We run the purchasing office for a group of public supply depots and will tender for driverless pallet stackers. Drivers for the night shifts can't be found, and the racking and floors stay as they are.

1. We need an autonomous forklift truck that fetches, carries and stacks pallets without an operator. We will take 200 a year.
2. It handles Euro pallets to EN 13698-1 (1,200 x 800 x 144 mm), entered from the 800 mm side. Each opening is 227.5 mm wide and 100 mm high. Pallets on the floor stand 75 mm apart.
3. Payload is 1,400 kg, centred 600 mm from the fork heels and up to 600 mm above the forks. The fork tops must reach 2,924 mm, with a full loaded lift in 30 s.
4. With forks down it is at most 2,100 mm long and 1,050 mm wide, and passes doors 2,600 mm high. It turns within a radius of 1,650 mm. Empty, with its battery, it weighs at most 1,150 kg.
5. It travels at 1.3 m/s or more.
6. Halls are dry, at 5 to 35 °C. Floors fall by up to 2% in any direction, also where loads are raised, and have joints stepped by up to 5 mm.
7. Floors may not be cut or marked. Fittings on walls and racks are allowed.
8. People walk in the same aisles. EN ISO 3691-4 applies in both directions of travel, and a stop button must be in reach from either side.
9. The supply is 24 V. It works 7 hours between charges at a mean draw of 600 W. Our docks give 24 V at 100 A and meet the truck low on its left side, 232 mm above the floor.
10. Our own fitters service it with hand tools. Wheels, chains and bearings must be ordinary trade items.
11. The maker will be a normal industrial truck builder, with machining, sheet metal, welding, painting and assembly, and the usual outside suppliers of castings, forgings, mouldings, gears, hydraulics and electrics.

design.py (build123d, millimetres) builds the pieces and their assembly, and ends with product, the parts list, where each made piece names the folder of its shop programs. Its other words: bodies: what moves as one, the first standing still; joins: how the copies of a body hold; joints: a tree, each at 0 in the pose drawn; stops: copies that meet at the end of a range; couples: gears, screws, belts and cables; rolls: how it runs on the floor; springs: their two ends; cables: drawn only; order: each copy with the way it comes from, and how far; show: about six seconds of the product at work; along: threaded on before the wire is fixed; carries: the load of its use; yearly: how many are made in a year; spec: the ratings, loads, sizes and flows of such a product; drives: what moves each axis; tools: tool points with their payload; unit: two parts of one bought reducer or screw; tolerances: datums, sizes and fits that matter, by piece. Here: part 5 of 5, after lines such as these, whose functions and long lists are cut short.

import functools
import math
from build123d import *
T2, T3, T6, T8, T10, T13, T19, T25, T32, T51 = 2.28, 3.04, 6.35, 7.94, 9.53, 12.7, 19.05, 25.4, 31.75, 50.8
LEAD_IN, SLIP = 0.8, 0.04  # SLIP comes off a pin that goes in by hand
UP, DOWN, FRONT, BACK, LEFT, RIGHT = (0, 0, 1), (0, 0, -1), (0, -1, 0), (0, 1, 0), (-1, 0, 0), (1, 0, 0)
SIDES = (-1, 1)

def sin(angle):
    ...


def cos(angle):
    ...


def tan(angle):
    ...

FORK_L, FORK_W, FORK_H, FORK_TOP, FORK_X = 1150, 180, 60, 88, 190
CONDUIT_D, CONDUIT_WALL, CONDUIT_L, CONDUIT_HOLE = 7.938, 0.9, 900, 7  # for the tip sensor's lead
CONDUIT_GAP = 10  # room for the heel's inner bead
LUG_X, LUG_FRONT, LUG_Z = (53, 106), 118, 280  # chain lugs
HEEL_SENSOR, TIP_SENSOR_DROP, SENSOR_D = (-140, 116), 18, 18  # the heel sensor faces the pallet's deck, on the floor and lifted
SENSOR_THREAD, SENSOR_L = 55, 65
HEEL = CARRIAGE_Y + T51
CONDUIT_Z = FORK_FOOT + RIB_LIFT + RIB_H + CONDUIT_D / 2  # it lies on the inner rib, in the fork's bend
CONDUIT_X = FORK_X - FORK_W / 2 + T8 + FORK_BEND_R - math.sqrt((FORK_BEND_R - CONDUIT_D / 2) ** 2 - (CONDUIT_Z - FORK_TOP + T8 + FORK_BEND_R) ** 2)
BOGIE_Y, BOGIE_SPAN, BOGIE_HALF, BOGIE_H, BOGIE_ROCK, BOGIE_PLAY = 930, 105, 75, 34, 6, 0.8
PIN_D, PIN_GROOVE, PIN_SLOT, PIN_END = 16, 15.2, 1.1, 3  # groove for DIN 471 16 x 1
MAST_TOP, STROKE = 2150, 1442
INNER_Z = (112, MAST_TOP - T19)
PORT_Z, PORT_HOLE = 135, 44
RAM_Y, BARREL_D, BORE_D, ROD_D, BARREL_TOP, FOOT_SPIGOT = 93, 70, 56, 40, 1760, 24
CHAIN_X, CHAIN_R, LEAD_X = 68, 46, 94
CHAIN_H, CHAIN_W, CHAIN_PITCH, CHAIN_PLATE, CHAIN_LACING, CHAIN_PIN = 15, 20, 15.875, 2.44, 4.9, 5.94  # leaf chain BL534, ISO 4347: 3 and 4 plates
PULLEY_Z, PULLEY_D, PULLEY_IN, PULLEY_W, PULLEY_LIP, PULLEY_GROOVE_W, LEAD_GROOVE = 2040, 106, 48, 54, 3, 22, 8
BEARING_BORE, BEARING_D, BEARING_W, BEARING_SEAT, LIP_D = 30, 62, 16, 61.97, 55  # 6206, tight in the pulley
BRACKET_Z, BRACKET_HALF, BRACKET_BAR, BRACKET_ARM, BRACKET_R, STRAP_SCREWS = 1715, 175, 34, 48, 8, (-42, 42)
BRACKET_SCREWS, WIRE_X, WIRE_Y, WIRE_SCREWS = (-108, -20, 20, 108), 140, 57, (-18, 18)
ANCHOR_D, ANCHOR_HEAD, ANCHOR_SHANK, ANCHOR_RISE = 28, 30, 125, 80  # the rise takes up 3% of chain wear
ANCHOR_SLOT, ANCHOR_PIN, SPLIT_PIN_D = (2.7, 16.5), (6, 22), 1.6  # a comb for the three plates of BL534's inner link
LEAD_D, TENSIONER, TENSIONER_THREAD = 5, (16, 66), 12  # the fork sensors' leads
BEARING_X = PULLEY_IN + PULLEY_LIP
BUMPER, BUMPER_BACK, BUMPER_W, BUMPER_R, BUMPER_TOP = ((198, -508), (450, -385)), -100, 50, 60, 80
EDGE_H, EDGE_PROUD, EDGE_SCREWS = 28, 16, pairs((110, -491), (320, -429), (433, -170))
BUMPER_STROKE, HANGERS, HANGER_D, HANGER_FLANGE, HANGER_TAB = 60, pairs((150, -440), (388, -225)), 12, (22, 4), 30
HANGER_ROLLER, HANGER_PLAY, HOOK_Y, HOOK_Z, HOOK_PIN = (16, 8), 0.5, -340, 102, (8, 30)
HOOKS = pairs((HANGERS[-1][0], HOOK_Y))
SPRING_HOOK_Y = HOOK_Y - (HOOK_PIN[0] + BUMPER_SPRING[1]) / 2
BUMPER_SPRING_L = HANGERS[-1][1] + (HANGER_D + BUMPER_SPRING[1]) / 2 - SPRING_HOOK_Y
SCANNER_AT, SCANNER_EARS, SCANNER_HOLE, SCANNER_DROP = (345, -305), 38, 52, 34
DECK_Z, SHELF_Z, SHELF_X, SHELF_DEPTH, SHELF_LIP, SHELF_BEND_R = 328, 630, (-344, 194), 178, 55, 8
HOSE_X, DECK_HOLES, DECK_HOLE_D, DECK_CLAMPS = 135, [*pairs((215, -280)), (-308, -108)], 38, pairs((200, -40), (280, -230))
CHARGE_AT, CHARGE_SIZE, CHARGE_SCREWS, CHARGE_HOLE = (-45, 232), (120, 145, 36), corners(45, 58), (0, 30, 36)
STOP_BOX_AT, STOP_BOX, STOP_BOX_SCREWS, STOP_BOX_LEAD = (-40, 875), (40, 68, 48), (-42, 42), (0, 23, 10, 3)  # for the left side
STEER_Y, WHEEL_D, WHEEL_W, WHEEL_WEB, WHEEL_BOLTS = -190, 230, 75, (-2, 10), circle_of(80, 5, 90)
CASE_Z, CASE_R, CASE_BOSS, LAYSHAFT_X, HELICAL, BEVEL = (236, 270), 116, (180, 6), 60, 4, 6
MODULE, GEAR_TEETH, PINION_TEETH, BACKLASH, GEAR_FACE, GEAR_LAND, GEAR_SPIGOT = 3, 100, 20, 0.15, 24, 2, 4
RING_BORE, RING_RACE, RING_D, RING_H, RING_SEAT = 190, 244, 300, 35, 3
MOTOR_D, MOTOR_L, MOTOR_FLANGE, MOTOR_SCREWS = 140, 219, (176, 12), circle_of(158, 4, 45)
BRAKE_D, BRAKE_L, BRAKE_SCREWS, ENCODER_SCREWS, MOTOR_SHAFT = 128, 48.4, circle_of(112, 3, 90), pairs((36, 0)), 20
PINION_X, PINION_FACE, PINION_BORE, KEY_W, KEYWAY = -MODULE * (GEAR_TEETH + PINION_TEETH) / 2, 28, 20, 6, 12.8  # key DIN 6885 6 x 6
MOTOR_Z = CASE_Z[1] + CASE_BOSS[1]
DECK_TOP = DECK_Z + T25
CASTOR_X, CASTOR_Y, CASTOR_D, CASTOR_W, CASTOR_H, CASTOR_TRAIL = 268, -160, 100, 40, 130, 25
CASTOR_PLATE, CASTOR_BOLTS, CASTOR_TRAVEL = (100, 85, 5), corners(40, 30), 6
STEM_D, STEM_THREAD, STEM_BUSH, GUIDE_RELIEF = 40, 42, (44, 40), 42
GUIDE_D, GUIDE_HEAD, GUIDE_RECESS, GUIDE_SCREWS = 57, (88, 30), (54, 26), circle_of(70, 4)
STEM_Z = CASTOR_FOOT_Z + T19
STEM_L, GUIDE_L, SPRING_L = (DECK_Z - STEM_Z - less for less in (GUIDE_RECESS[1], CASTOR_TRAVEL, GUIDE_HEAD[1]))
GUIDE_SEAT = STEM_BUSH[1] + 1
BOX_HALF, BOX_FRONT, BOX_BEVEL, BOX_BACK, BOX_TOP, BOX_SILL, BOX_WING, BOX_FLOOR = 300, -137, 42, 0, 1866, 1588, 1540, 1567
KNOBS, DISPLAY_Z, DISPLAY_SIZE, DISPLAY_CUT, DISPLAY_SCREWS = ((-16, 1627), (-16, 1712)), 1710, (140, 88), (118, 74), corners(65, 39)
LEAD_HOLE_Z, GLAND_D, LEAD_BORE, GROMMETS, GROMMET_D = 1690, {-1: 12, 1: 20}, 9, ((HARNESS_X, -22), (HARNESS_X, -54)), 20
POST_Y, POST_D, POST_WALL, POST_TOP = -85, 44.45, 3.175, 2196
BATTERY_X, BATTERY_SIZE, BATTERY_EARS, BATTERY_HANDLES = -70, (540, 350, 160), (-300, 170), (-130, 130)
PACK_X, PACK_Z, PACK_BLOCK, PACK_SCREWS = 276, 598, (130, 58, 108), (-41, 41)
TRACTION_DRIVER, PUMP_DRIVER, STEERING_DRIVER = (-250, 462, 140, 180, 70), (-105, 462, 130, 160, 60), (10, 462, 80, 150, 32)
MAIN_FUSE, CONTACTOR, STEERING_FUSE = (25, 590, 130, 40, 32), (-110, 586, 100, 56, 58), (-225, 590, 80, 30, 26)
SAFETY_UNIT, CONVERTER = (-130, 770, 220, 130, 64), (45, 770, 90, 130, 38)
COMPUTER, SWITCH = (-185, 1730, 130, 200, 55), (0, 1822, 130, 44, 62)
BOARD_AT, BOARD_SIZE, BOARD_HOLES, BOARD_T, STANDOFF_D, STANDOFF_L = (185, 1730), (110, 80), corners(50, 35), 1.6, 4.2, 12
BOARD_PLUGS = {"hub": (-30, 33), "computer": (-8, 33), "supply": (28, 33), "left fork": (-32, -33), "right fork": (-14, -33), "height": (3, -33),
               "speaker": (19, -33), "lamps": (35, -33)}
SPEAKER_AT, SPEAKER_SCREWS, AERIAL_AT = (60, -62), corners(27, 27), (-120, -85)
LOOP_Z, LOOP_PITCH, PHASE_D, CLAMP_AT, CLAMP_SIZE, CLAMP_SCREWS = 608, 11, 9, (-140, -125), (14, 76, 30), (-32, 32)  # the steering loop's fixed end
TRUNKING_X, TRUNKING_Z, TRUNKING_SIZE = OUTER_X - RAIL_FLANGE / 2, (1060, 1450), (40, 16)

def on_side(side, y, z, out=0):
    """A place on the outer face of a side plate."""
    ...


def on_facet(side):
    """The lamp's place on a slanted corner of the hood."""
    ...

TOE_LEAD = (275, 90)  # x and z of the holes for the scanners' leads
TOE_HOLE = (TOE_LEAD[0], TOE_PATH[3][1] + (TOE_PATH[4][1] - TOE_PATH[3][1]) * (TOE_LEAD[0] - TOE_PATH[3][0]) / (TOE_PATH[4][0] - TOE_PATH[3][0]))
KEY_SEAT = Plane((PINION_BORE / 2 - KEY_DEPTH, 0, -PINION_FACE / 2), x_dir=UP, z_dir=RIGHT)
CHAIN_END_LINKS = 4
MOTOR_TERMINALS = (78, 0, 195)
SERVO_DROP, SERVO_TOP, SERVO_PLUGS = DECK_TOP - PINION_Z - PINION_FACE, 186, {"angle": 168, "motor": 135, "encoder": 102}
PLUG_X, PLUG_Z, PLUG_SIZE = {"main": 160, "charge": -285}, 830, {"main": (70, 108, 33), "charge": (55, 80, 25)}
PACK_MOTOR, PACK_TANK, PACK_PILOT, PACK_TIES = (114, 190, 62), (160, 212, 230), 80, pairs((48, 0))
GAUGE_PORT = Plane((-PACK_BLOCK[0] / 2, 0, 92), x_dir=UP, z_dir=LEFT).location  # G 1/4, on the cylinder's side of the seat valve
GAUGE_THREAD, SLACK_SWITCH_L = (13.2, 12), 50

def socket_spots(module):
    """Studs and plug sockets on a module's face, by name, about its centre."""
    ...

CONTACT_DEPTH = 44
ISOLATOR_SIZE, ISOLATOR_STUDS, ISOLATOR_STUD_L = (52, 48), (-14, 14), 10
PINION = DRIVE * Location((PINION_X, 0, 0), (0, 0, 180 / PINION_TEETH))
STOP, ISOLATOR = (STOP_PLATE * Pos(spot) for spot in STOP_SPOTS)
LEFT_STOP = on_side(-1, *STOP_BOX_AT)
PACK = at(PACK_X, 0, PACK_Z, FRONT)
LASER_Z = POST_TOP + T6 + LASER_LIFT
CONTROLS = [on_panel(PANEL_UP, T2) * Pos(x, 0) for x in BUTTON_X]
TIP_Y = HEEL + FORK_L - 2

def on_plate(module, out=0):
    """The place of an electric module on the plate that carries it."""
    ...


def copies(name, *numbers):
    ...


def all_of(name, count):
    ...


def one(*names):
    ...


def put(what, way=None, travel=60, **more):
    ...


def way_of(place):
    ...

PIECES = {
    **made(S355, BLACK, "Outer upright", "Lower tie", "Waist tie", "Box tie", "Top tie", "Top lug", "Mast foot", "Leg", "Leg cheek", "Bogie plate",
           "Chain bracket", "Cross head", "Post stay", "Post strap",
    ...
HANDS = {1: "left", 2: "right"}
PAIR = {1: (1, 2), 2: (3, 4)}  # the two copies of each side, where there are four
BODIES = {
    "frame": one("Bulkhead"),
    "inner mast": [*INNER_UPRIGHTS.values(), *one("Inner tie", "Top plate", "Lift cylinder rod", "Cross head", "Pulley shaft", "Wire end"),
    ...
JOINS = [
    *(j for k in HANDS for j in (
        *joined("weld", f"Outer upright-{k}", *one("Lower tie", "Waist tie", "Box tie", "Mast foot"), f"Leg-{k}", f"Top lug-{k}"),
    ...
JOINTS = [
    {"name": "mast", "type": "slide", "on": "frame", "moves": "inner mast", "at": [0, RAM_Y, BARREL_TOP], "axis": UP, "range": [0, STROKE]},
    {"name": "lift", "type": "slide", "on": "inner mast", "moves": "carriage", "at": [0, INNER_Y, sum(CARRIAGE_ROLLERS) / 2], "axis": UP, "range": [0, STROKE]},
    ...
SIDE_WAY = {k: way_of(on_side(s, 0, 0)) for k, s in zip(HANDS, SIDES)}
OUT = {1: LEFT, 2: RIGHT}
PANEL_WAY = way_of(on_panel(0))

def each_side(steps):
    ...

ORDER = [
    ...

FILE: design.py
    put("Pinion key-1", path=[tuple(5 * v for v in way_of(PINION * KEY_SEAT.location)), (0, 0, -300)]), put("Steering pinion-1", DOWN, 300),
    put("Pinion washer-1", DOWN, 300), put("Pinion screw-1", DOWN, 300),

    put("Battery-1", path=[(0, 0, 60), (0, -300, 0)]), put(all_of("Battery screw", 2), FRONT, 250),
    put("@safety plate", FRONT), put(copies("Plate screw", 5, 6, 7), FRONT, 20),
    put(one("Charging block", "Charging contacts"), SIDE_WAY[1]), put(all_of("Charging block screw", 4), SIDE_WAY[1], 50),
    *each_side(lambda k: [put([f"Safety scanner-{k}", f"Safety scanner window-{k}"], DOWN)]), put(all_of("Scanner screw", 4), DOWN, 15),
    put(all_of("Hook pin", 2), DOWN, 20), put("@bumper", DOWN), put(all_of("Hanger washer", 4), UP, 10), put(all_of("Hanger screw", 4), UP, 15),
    *each_side(lambda k: [put(f"Bumper spring-{k}", OUT[k], 40)]),
    put("@stop plate", SIDE_WAY[2]), put(all_of("Stop plate screw", 4), SIDE_WAY[2], 15),
    put("Stop box-1", SIDE_WAY[1], 30), put(all_of("Stop box screw", 2), SIDE_WAY[1], 15), put("Emergency stop button-2", SIDE_WAY[1], 20),
    put(one("Battery plug", "Charge plug"), path=[(0, 0, -25), (0, -100, 0)]),
    put("@carrier", UP, 100), put(all_of("Carrier screw", 2), BACK, 25),
    put("@hood", FRONT, 450), *each_side(lambda k: [put(copies(name, *range(3 * k - 2, 3 * k + 1)), SIDE_WAY[k], 15) for name in ("Hood sleeve",
        "Hood screw")]),
    put("Console-1", UP, 150), put(copies("Console sleeve", 1, 2), UP, 15), put(copies("Console sleeve", 3, 4, 5, 6), PANEL_WAY, 15),
    put("@button panel", PANEL_WAY), put(copies("Console screw", 1, 2), UP, 15), put(copies("Console screw", 3, 4, 5, 6), PANEL_WAY, 15),
    put(one("Left cable gland", "Right cable gland"), FRONT, 15), put("@control box", FRONT), put(all_of("Box screw", 4), FRONT, 25),
    put("@box shell", FRONT, 160),
    *each_side(lambda k: [put(copies("Box knob", *PAIR[k]), OUT[k], 20)]), put("@post", path=[(0, 0, 10), (0, -200, 0)]),
    put(all_of("Lid screw", 4), UP, 15), put("Post strap-1", FRONT, 20), put(all_of("Post strap screw", 2), FRONT, 25),
]


def socket(module, name):
    return tuple((on_plate(module, module[4]) * Pos(socket_spots(module)[name])).position)


def lug(module, name, d):
    """The end of a heavy cable that lies flat on a stud."""
    x, y, z = socket(module, name)
    return x, y - d / 2, z


def board_plug(name, across=0):
    x, z = BOARD_PLUGS[name]
    return BOARD_AT[0] + x + across, T13 - STANDOFF_L - BOARD_T - 5, BOARD_AT[1] + z


def out_of(spot, lane):
    """From a terminal that faces the nose, out to the plane y = lane."""
    return [spot, (spot[0], lane, spot[2])]


def into(spot, lane):
    return out_of(spot, lane)[::-1]


def behind(place, *depths):
    return [tuple((place * Pos(0, 0, -depth)).position) for depth in depths]


def run(body, d, *points):
    """A run on one body: straight from point to point, with each corner bent to a little over three diameters."""
    points = [Vector(p) for p in points]
    ways = [(b - a).normalized() for a, b in zip(points, points[1:])]
    marks = [(points[0], ways[0])]
    for corner, before, after in zip(points[1:], ways, ways[1:]):
        lead = 3.2 * d * tan(before.get_angle(after) / 2)
        marks += [(corner - before * lead, before), (corner + after * lead, after)]
    return [[body, [round(v, 1) for v in spot], [round(v, 3) for v in way]] for spot, way in (*marks, (points[-1], ways[-1]))]


def cable(d, colour, *points, before=(), after=()):
    """A cable on the frame, with what it does on moving bodies before and after."""
    return {"d": d, "finish": f"{colour} rubber", "through": [*before, *run("frame", d, *points), *after]}


def over_pulley(x):
    return [["inner mast", [x, RAM_Y - CHAIN_R * cos(a), PULLEY_Z + CHAIN_R * sin(a)], [0, sin(a), cos(a)]] for a in (0, 90, 180)]


def chain(side):
    x, tail = side * CHAIN_X, ANCHOR_RISE + ANCHOR_PIN[1] + CHAIN_END_LINKS * CHAIN_PITCH + CHAIN_H / 2
    return {"d": CHAIN_H, "finish": "blackened steel",
            "through": [["frame", [x, RAM_Y - CHAIN_R, BRACKET_Z + T25 + tail], UP], *over_pulley(x),
                        ["carriage", [x, RAM_Y + CHAIN_R, LUG_Z + T19 + tail], DOWN]]}


LEAD_Y, LEAD_FOOT = RAM_Y + CHAIN_R, LUG_Z - TENSIONER[1]


def fork_lead(side, plug, lane, *via):
    """Gripped in its gland, over the pulley to its tensioner, through a slack bow and the fork's conduit to the tip."""
    x, z, pipe, tip = side * LEAD_X, LEAD_HOLE_Z + 3 * (side > 0), side * CONDUIT_X, FORK_TOP - T8 - TIP_SENSOR_DROP
    below = [(x, LEAD_Y, LEAD_FOOT - 30), (pipe, LEAD_Y - 25, 150), (pipe, LEAD_Y, 115), (pipe, LEAD_Y, CONDUIT_Z), (pipe, HEEL + CONDUIT_GAP + CONDUIT_L + 20, CONDUIT_Z),
             (side * FORK_X, TIP_Y - SENSOR_L - 23, tip), (side * FORK_X, TIP_Y - SENSOR_L, tip)]
    return cable(LEAD_D, "black", *out_of(plug, lane), *via, (x, lane, z), (x, RAM_Y - CHAIN_R, z), (x, RAM_Y - CHAIN_R, BRACKET_Z + T25),
                 after=[*over_pulley(x), *run("carriage", LEAD_D, (x, LEAD_Y, LUG_Z + T19), *below)])


def height_lead(across, *from_box):
    """Through the right gland and under the chain bracket to one of the encoder's two outputs."""
    x, z, plug = LEAD_X + across, LEAD_HOLE_Z - 2.5, BRACKET_Z + T25 + 36
    return cable(5, "black", *from_box, (x, -40 - across, z), (x, 75 - 2 * across, z), (WIRE_X + across, 103, z), (WIRE_X + across, 103, plug),
                 (WIRE_X + across, 86, plug))


def steering_loop(d, colour, slot, start, *onward):
    """Up the motor's side in one tied bundle, then in a free bow over the motor to the clamp. The bow is longest with the wheel straight and slack at both locks."""
    x, y, lane = MOTOR_TERMINALS[0], STEER_Y + slot * LOOP_PITCH, CLAMP_AT[1] + slot * LOOP_PITCH
    rise = [(start[0], y, MOTOR_Z + start[1]), *[(x, y, MOTOR_Z + start[1])] * (start[0] < x), (x, y, max(MOTOR_Z + start[1] + 18, 555))]
    return cable(d, colour, (CLAMP_AT[0] + CLAMP_SIZE[0] / 2, lane, LOOP_Z), *onward, before=run("steering", d, *rise))


def up_the_mast(x, grommet, across):
    """Over the battery, through the bulkhead's notch, up the trunking and through a grommet."""
    gx, gy = GROMMETS[grommet]
    return [(x, -60, 985), (x, 23.5, 985), (x, 23.5, TRUNKING_Z[1] + 15), (gx + across, gy, BOX_FLOOR - 30), (gx + across, gy, BOX_FLOOR + 45)]


def from_toe(side, z, out):
    """Through the toe wall and the deck."""
    (x, y), (hx, hy) = TOE_HOLE, DECK_HOLES[1]
    return [(side * (x + 20), y - 22, z), (side * (x - 20 + out), y + 22, z), (side * (x - 20 + out), y + 22, 200), (side * (hx + out), hy, 290),
            (side * (hx + out), hy, 470)]


def to_safety(name, x, y, lane=-265):
    """Up to the shelf at x and y, forward under it, and up to the safety controller."""
    spot = socket(SAFETY_UNIT, name)
    return [(x, y, UNDER_SHELF), (x, -215, UNDER_SHELF), (spot[0], lane, 680), *into(spot, lane)]


MAIN_D, BRANCH_D, UNDER_SHELF = 13, 7, SHELF_Z - 6  # 50 and 10 mm2
CHARGE = [on_side(-1, CHARGE_AT[0], CHARGE_AT[1] + CHARGE_HOLE[1] + dz).position for dz in (-6, 6)]
PUMP_LUGS = [(PACK_X + x, -PACK_MOTOR[2] - 67 - MAIN_D / 2, PACK_Z + PACK_BLOCK[1] / 2 + 130) for x in (-18, 18)]
ISOLATOR_LUGS = [(ISOLATOR * Pos(0, z, -T2 - ISOLATOR_SIZE[1] - ISOLATOR_STUD_L - MAIN_D / 2)).position for z in ISOLATOR_STUDS]
STOP_BOX_GLAND = behind(LEFT_STOP * Pos(*STOP_BOX_LEAD[:2]), STOP_BOX_LEAD[3], 19.5)  # into the gap between side plate and battery
PLUS, MINUS = (lug(PUMP_DRIVER, pole, MAIN_D) for pole in ("B+", "B-"))


def from_plug(name, across, drop):
    x, y, z = PLUG_X[name] + across, -BATTERY_SIZE[2] - 7 - PLUG_SIZE[name][2] / 2, PLUG_Z + 20 - PLUG_SIZE[name][1]
    return [(x, y, z), (x, y, z - drop)]


def from_servo(name, lane):
    return out_of((PINION_X, STEER_Y - 40, DECK_TOP + SERVO_PLUGS[name]), lane)


def charge_lead(k):
    """From the contacts, through the deck, to the battery's charge plug."""
    x, y, across, lane = DECK_HOLES[2][0] + (5 if k else -5), DECK_HOLES[2][1], 13 if k else -13, -205
    return [CHARGE[k], (x, CHARGE[k].Y, CHARGE[k].Z), (x, y, 290 + 8 * k), (x, y, 372), (PLUG_X["charge"] + across, lane, 430),
            (PLUG_X["charge"] + across, lane, 700), *from_plug("charge", across, 20)[::-1]]


# Rails
#   25.6 V, 250 A fuse, 50 mm2: battery, plug, isolator, main fuse and contactor to the traction and pump controllers, which never take their peak together.
#   25.6 V, 60 A fuse, 10 mm2: from behind the contactor to the steering driver.  The highest sum is 271 A, for seconds; plug and isolator bear 350 A.
#   25.6 V, 10 A fuse on the main fuse's stud: DC converter, which runs only while the key is on.
#   25.6 V, 100 A: charging contacts to the battery's charge port, whose relay leaves them dead until the truck has docked.
#   24 V, 6 A, isolated: DC converter to the safety controller and the interface board, which feeds computer, Ethernet switch, lamps and sensors.
#   5 V and 3.3 V, 0.5 A: on the interface board.  On these two rails each cable holds both poles.
# Drivers and inputs
#   Traction motor (220 A peak) and its brake (1.25 A): traction controller, by the steering loop.
#   Steering servo (45 A peak) and its motor encoder: steering driver, by a cable each.
#   Pump motor (190 A) and valves: pump controller.
#   Two stop buttons, safety edge, both scanners, slack chain switch, start and reset: safety controller. It drops the contactor, whose mirror contact
#   it reads, and with it the supply of all three drivers, which closes the brake and the seat valve. Each driver also has an enable cable from it, with
#   two channels of safe torque off and the logic supply from which the driver charges its capacitors before the contactor closes.
#   Wheel encoder, steering angle and mast height: safety controller, which repeats the speed to the traction controller, switches the scanners' fields,
#   and holds the truck to 0.3 m/s forks first or with the forks raised.
#   Mast height (second output), three fork sensors, lamps and speaker: interface board. Laser: Ethernet switch. Display and aerial: computer. No fans.
CABLES = [
    *(chain(s) for s in SIDES),
    {"d": 1, "finish": "steel", "through": [["frame", [WIRE_X, WIRE_Y, BRACKET_Z + T25 + 78], UP], ["inner mast", [WIRE_X, WIRE_Y, INNER_Z[1] - 16], UP]]},
    cable(16, "black", (PACK_X - PACK_BLOCK[0] / 2 - 14, -60, PACK_Z), (HOSE_X, -60, PACK_Z), (HOSE_X, -22, 440), (HOSE_X, -22, PORT_Z),
          (30, -22, PORT_Z)),  # pressure hose

    cable(MAIN_D, "red", *from_plug("main", 17, 47), (ISOLATOR_LUGS[0].X, -165, 695), (ISOLATOR_LUGS[0].X, -165, ISOLATOR_LUGS[0].Z), ISOLATOR_LUGS[0]),
    cable(MAIN_D, "red", ISOLATOR_LUGS[1], (304, -190, ISOLATOR_LUGS[1].Z), (320, -190, 622), (135, -168, 610), (112, -45, 590),
          lug(MAIN_FUSE, "battery", MAIN_D)),
    cable(MAIN_D, "red", lug(MAIN_FUSE, "load", MAIN_D), (-32, -45, 590), (-62, -71, 586), lug(CONTACTOR, "in", MAIN_D)),
    cable(MAIN_D, "red", lug(CONTACTOR, "out", MAIN_D), PLUS),
    cable(MAIN_D, "red", PLUS, (-180, -83, 492), lug(TRACTION_DRIVER, "B+", MAIN_D)),
    cable(MAIN_D, "black", *from_plug("main", -17, 15), (143, -198, 690), (143, -198, MINUS[2]), (100, MINUS[1], MINUS[2]), MINUS),
    cable(MAIN_D, "black", MINUS, lug(TRACTION_DRIVER, "B-", MAIN_D)),
    cable(BRANCH_D, "red", lug(CONTACTOR, "out", BRANCH_D), (-172, -68, 586), (-190, -36, 590), lug(STEERING_FUSE, "in", BRANCH_D)),
    cable(BRANCH_D, "red", lug(STEERING_FUSE, "load", BRANCH_D), (-238, -36, 547), (-10, -42, 547), lug(STEERING_DRIVER, "B+", BRANCH_D)),
    cable(BRANCH_D, "black", lug(PUMP_DRIVER, "B-", BRANCH_D), (-35, -70, 438), (-24, -42, 447), lug(STEERING_DRIVER, "B-", BRANCH_D)),
    cable(8, "red", *charge_lead(1)),
    cable(8, "black", *charge_lead(0)),
    *(steering_loop(PHASE_D, "orange", slot, MOTOR_TERMINALS[::2], (socket(TRACTION_DRIVER, phase)[0], CLAMP_AT[1] + slot * LOOP_PITCH, LOOP_Z),
                    *into(socket(TRACTION_DRIVER, phase), CLAMP_AT[1] + slot * LOOP_PITCH)) for slot, phase in zip((1, 0, -1), "UVW")),
    steering_loop(5, "grey", 2, (60, MOTOR_L + 25), (-320, -103, LOOP_Z), (-320, -103, 510), *into(socket(TRACTION_DRIVER, "brake"), -103)),
    steering_loop(5, "green", -2, (19, MOTOR_L + BRAKE_L + 10), (-175, -147, LOOP_Z), (-175, -265, LOOP_Z), *into(socket(SAFETY_UNIT, "encoder"), -265)),
    *(cable(MAIN_D, colour, start, (100, start[1], start[2]), (163, y, start[2]), (163, y, z), (end[0], end[1], 655), end)
      for colour, start, y, z, end in zip(("red", "black"), (lug(PUMP_DRIVER, pole, MAIN_D) for pole in ("M+", "M-")), (-122, -145), (585, 575), PUMP_LUGS)),
    cable(5, "grey", *out_of(socket(PUMP_DRIVER, "valve"), -86), (-40, -86, 530), (100, -86, 530), (125, -215, 560), (200, -215, PACK_Z),
          *into((PACK_X, -PACK_BLOCK[2] - 50, PACK_Z), -215)),
    cable(11, "orange", *from_servo("motor", -272), (-105, -272, 440), (-100, -140, 385), (-60, -70, 378), (-10, -44, 378), lug(STEERING_DRIVER, "motor", 11)),
    cable(5, "green", *from_servo("encoder", -250), (-125, -250, 420), (-100, -170, 368), (-50, -85, 368), (30, -58, 372),
          *into(socket(STEERING_DRIVER, "encoder"), -58)),
    cable(5, "green", *from_servo("angle", -276), *into(socket(SAFETY_UNIT, "angle"), -276)),
    cable(4, "violet", *out_of(socket(TRACTION_DRIVER, "bus"), -92), *into(socket(PUMP_DRIVER, "bus"), -92)),
    cable(4, "violet", *out_of(socket(PUMP_DRIVER, "bus"), -84), (-120, -84, 484), (-50, -84, 484), (-20, -56, 484), *into(socket(STEERING_DRIVER, "bus"), -56)),
    cable(5, "violet", *out_of(socket(STEERING_DRIVER, "bus"), -58), (55, -58, 490), *to_safety("bus", 92, -60)),
    cable(4, "violet", *from_plug("main", 0, 20), (125, -235, 700), (-60, -284, 700), *into(socket(SAFETY_UNIT, "battery"), -284)),
    cable(4, "yellow", *out_of(socket(TRACTION_DRIVER, "enable"), -92), (-222, -92, 465), *to_safety("traction", -222, -92)),
    cable(4, "green", *out_of(socket(TRACTION_DRIVER, "speed"), -92), (-232, -92, 505), *to_safety("speed", -232, -92)),
    cable(4, "yellow", *out_of(socket(PUMP_DRIVER, "enable"), -94), (-120, -94, 540), (-170, -94, 570), *to_safety("pump", -170, -94)),
    cable(4, "yellow", *out_of(socket(STEERING_DRIVER, "enable"), -56), (50, -56, 530), *to_safety("steering", 84, -58)),
    cable(5, "grey", *out_of(socket(CONTACTOR, "coil"), -82), *to_safety("contactor", socket(CONTACTOR, "coil")[0], -82)),
    cable(4, "grey", (PACK * GAUGE_PORT * Pos(0, 0, SLACK_SWITCH_L)).position, (143, -92, PACK_Z), (135, -92, UNDER_SHELF), (120, -215, UNDER_SHELF),
          (60, -274, 640), (-80, -276, 665), *into(socket(SAFETY_UNIT, "slack chain"), -276)),
    cable(3.5, "red", *out_of(socket(MAIN_FUSE, "control"), -54), (MAIN_FUSE[0], -54, UNDER_SHELF), (100, -54, UNDER_SHELF), (100, -215, UNDER_SHELF),
          *into(socket(CONVERTER, "B+"), -238)),
    cable(3.5, "black", *from_plug("main", -28, 16), (100, -238, 715), *into(socket(CONVERTER, "B-"), -238)),
    cable(5, "red", *out_of(socket(CONVERTER, "safety"), -266), *into(socket(SAFETY_UNIT, "supply"), -266)),

    cable(6, "black", (31 - SCANNER_AT[0], SCANNER_AT[1], TOE_LEAD[1] + 3), *from_toe(-1, TOE_LEAD[1] + 3, 0),
          *into(socket(SAFETY_UNIT, "left scanner"), -280)),
    cable(6, "black", (SCANNER_AT[0] - 31, SCANNER_AT[1], TOE_LEAD[1] + 3), *from_toe(1, TOE_LEAD[1] + 3, 0), (150, -295, 640), (-60, -292, 720),
          *into(socket(SAFETY_UNIT, "right scanner"), -284)),
    cable(5, "black", (300, -345, 70), *from_toe(1, TOE_LEAD[1] - 3.5, -7), (140, -288, 630), *into(socket(SAFETY_UNIT, "edge"), -274),
          before=[*run("bumper", 5, (40, BUMPER[0][1] - EDGE_PROUD + BUMPER_W, 60), (40, -440, 60), (70, -440, 60))]),
    cable(4, "grey", *behind(CONTROLS[0], T2 + CONTACT_DEPTH, T2 + CONTACT_DEPTH + 14), (-60, -176, 900), (20, -180, 870), (20, -238, 850), *into(socket(CONVERTER, "key"), -238)),
    *(cable(4, "grey", *behind(place, T2 + CONTACT_DEPTH, T2 + CONTACT_DEPTH + 14), (socket(SAFETY_UNIT, name)[0], -200, 880),
            (socket(SAFETY_UNIT, name)[0], -263, 850), *into(socket(SAFETY_UNIT, name), -263))
      for place, name in zip(CONTROLS[1:], ("start", "reset"))),
    cable(5, "yellow", *behind(STOP, T2 + CONTACT_DEPTH, 120), (240, -225, 905), (-80, -270, 860), *into(socket(SAFETY_UNIT, "stop"), -270)),
    cable(4, "yellow", *STOP_BOX_GLAND, (*STOP_BOX_GLAND[-1][:2], 998), (-330, -180, 996), (-300, -190, 905), (-240, -266, 860),
          *into(socket(SAFETY_UNIT, "left stop"), -266)),
    cable(6, "green", *out_of(socket(SAFETY_UNIT, "Ethernet"), -280), (155, -278, 825), (260, -205, 885), *up_the_mast(281, 1, 3.5), (250, -45, 1700), (120, -90, 1760),
          *into(socket(SWITCH, "safety"), -90)),
    cable(7, "black", *out_of(socket(CONVERTER, "box"), -256), (120, -256, 820), (226, -200, 905), *up_the_mast(264, 0, 3), (240, -34, 1700),
          *into(board_plug("supply"), -34)),
    cable(3.5, "grey", *behind(on_facet(1), 0, 30), (290, -150, 975), (255, -100, 1000), *up_the_mast(255, 0, -3.5), *into(board_plug("lamps"), -22)),
    cable(3.5, "grey", *behind(on_facet(-1), 0, 22), (-290, -225, 900), (-230, -150, 1012), (230, -150, 1012), (290, -215, 900), *behind(on_facet(1), 22, 0)),

    cable(5, "black", *out_of(board_plug("computer"), -72), (80, -72, 1778), *into(socket(COMPUTER, "supply"), -72)),
    cable(4, "black", *out_of(board_plug("hub"), -60), *into(socket(SWITCH, "supply"), -72)),
    cable(5, "green", *out_of(socket(COMPUTER, "Ethernet"), -82), *into(socket(SWITCH, "computer"), -82)),
    cable(5, "green", *out_of(socket(SWITCH, "laser"), POST_Y + 8), (0, POST_Y, BOX_TOP - 14), (0, POST_Y, LASER_Z)),
    cable(5, "black", *out_of(socket(COMPUTER, "display"), -70), (0, -70, DISPLAY_Z), (0, BOX_FRONT + 30, DISPLAY_Z)),
    cable(3, "black", *out_of(socket(COMPUTER, "aerial"), -70), (*AERIAL_AT, 1620), (*AERIAL_AT, BOX_FLOOR + 14)),
    cable(3, "black", *out_of(board_plug("speaker"), -50), (*SPEAKER_AT, 1630), (*SPEAKER_AT, BOX_FLOOR + T3 + 28)),
    height_lead(3, *out_of(board_plug("height"), -43)),
    height_lead(-3, *out_of(socket(SAFETY_UNIT, "height"), -288), (150, -270, 840), (248, -200, 895), *up_the_mast(273, 1, -3.5), (LEAD_X - 3, -80, 1650)),
    fork_lead(-1, board_plug("left fork"), -36),
    fork_lead(1, board_plug("right fork"), -24, (board_plug("right fork")[0], -24, 1732), (LEAD_X, -24, 1732)),
    # The left lead branches under its tensioner to the heel sensor
    {"d": 3.5, "finish": "black rubber", "through": run("carriage", 3.5, (-LEAD_X, LEAD_Y, LEAD_FOOT), (-LEAD_X, LEAD_Y, LEAD_FOOT - 10),
                                                        (HEEL_SENSOR[0], 114, 170), *into((HEEL_SENSOR[0], HEEL - 1 - SENSOR_L, HEEL_SENSOR[1]), 114))},
]

product = {
    "name": "Autonomous pallet stacker AGV",
    "yearly": 200,
    "pieces": PIECES,
    "bodies": BODIES,
    "joins": JOINS,
    "joints": JOINTS,
    "stops": [*({"joint": "mast", "at": end, "between": one("Lift cylinder rod", "Lift cylinder barrel")} for end in (0, STROKE)),
              *({"joint": f"{hand} bogie", "at": s * BOGIE_ROCK, "between": [f"Bogie plate-{PAIR[k][0]}", f"Leg-{k}"]}
                for k, hand in HANDS.items() for s in SIDES),
              *({"joint": f"{hand} castor strut", "at": end, "between": [f"{piece}-{k}", f"Castor guide-{k}"]}
                for k, hand in HANDS.items() for end, piece in ((0, "Stem washer"), (CASTOR_TRAVEL, "Castor foot"))),
              *({"joint": "bumper", "at": end, "between": one("Hanger roller", "Lower guard")} for end in (0, BUMPER_STROKE))],
    "couples": [
        {"follows": "lift", "drive": "mast", "ratio": 1, "cable": True},
        {"follows": "steering pinion", "drive": "steering", "ratio": -GEAR_TEETH / PINION_TEETH, "between": one("Steering pinion", "Steering gear")},
        {"follows": "layshaft", "drive": "drive wheel", "ratio": -BEVEL, "between": one("Gearbox layshaft", "Gearbox output"), "unit": True},
        {"follows": "traction rotor", "drive": "layshaft", "ratio": -HELICAL, "between": one("Gearbox input", "Gearbox layshaft"), "unit": True},
    ],
    "springs": [*({"copy": f"Castor spring-{k}", "from": [f"{hand} castor strut", [s * CASTOR_X, CASTOR_Y, STEM_Z]],
                   "to": ["frame", [s * CASTOR_X, CASTOR_Y, STEM_Z + SPRING_L]]} for (k, hand), s in zip(HANDS.items(), SIDES)),
                *({"copy": f"Bumper spring-{k}", "from": ["frame", [x, SPRING_HOOK_Y, HOOK_Z]],
                   "to": ["bumper", [x, SPRING_HOOK_Y + BUMPER_SPRING_L, HOOK_Z]]} for k, (x, _) in zip(HANDS, HOOKS))],
    "rolls": {"along": FRONT, "driven_by": "drive wheel",
              "wheels": [["drive wheel", "Drive wheel tread-1"], *([f"load wheel {k}", f"Load wheel tread-{k}"] for k in range(1, 5)),
                         *([f"{hand} castor wheel", f"Castor wheel-{k}"] for k, hand in HANDS.items())]},
    "drives": [
        {"joint": "drive wheel", "by": one("Traction motor stator", "Traction motor rotor"), "rated": 105, "peak": 300, "speed": 750, "brake": True},
        {"joint": "steering", "by": one("Steering servo", "Steering servo shaft"), "rated": 200, "peak": 400, "speed": 60, "brake": False},
        {"joint": "mast", "by": one("Lift cylinder barrel", "Lift cylinder rod"), "rated": 37000, "peak": 39400, "speed": 58, "brake": True},
    ],
    "tools": [{"on": "Fork-2", "at": [0, HEEL + 600, FORK_TOP], "payload_kg": 1400}],  # both forks share the load
    "carries": [{"on": all_of("Fork", 2), "newtons": 13700}],
    "tolerances": {
        "Deck": {"datums": [[-RING_D / 2 + 5, 0, RING_SEAT], [RING_D / 2, 0, RING_SEAT / 2]],
                 "features": [{"at": [PINION_X, 0, T25 / 2], "size": "H7", "position": 0.1}]},  # sets the steering gears' centre distance
        "Chain pulley": {"features": [{"at": [BEARING_SEAT / 2, 0, PULLEY_LIP + BEARING_W], "size": "JS7", "ra": 1.6}]},
        "Pulley shaft": {"features": [{"at": [BEARING_BORE / 2, 0, s * (BEARING_X + BEARING_W)], "size": "h6", "ra": 0.8} for s in SIDES]},
        "Pivot pin": {"features": [{"at": [(PIN_D - SLIP) / 2, 0, 0], "size": "h6", "ra": 0.4}]},
        "Castor stem": {"features": [{"at": [(STEM_D - SLIP) / 2, 0, STEM_L / 2], "size": "h6", "ra": 0.4}]},
        "Castor guide": {"features": [{"at": [STEM_BUSH[0] / 2, 0, z], "size": "H7", "ra": 1.6} for z in (GUIDE_SEAT / 2, GUIDE_L - GUIDE_RECESS[1] - GUIDE_SEAT / 2)]},
        "together": [["Box tie", "Chain bracket"]],
    },
    "cables": CABLES,
    "order": ORDER,
    "show": [
        {"move": {"steering": 60}, "seconds": 0.7}, {"move": {"steering": 0}, "seconds": 0.6},
        {"move": {"drive wheel": -360}, "seconds": 1.2},
        {"light": True, "seconds": 0.2},
        {"move": {"mast": STROKE}, "seconds": 2}, {"move": {"mast": 60}, "seconds": 1.3},
        {"move": {"drive wheel": 0}, "seconds": 1.2},
    ],
    "spec": {"grams": 1000000, "volts": 24, "watts": 600, "run_hours": 7},  # watts: the mean over a shift
}
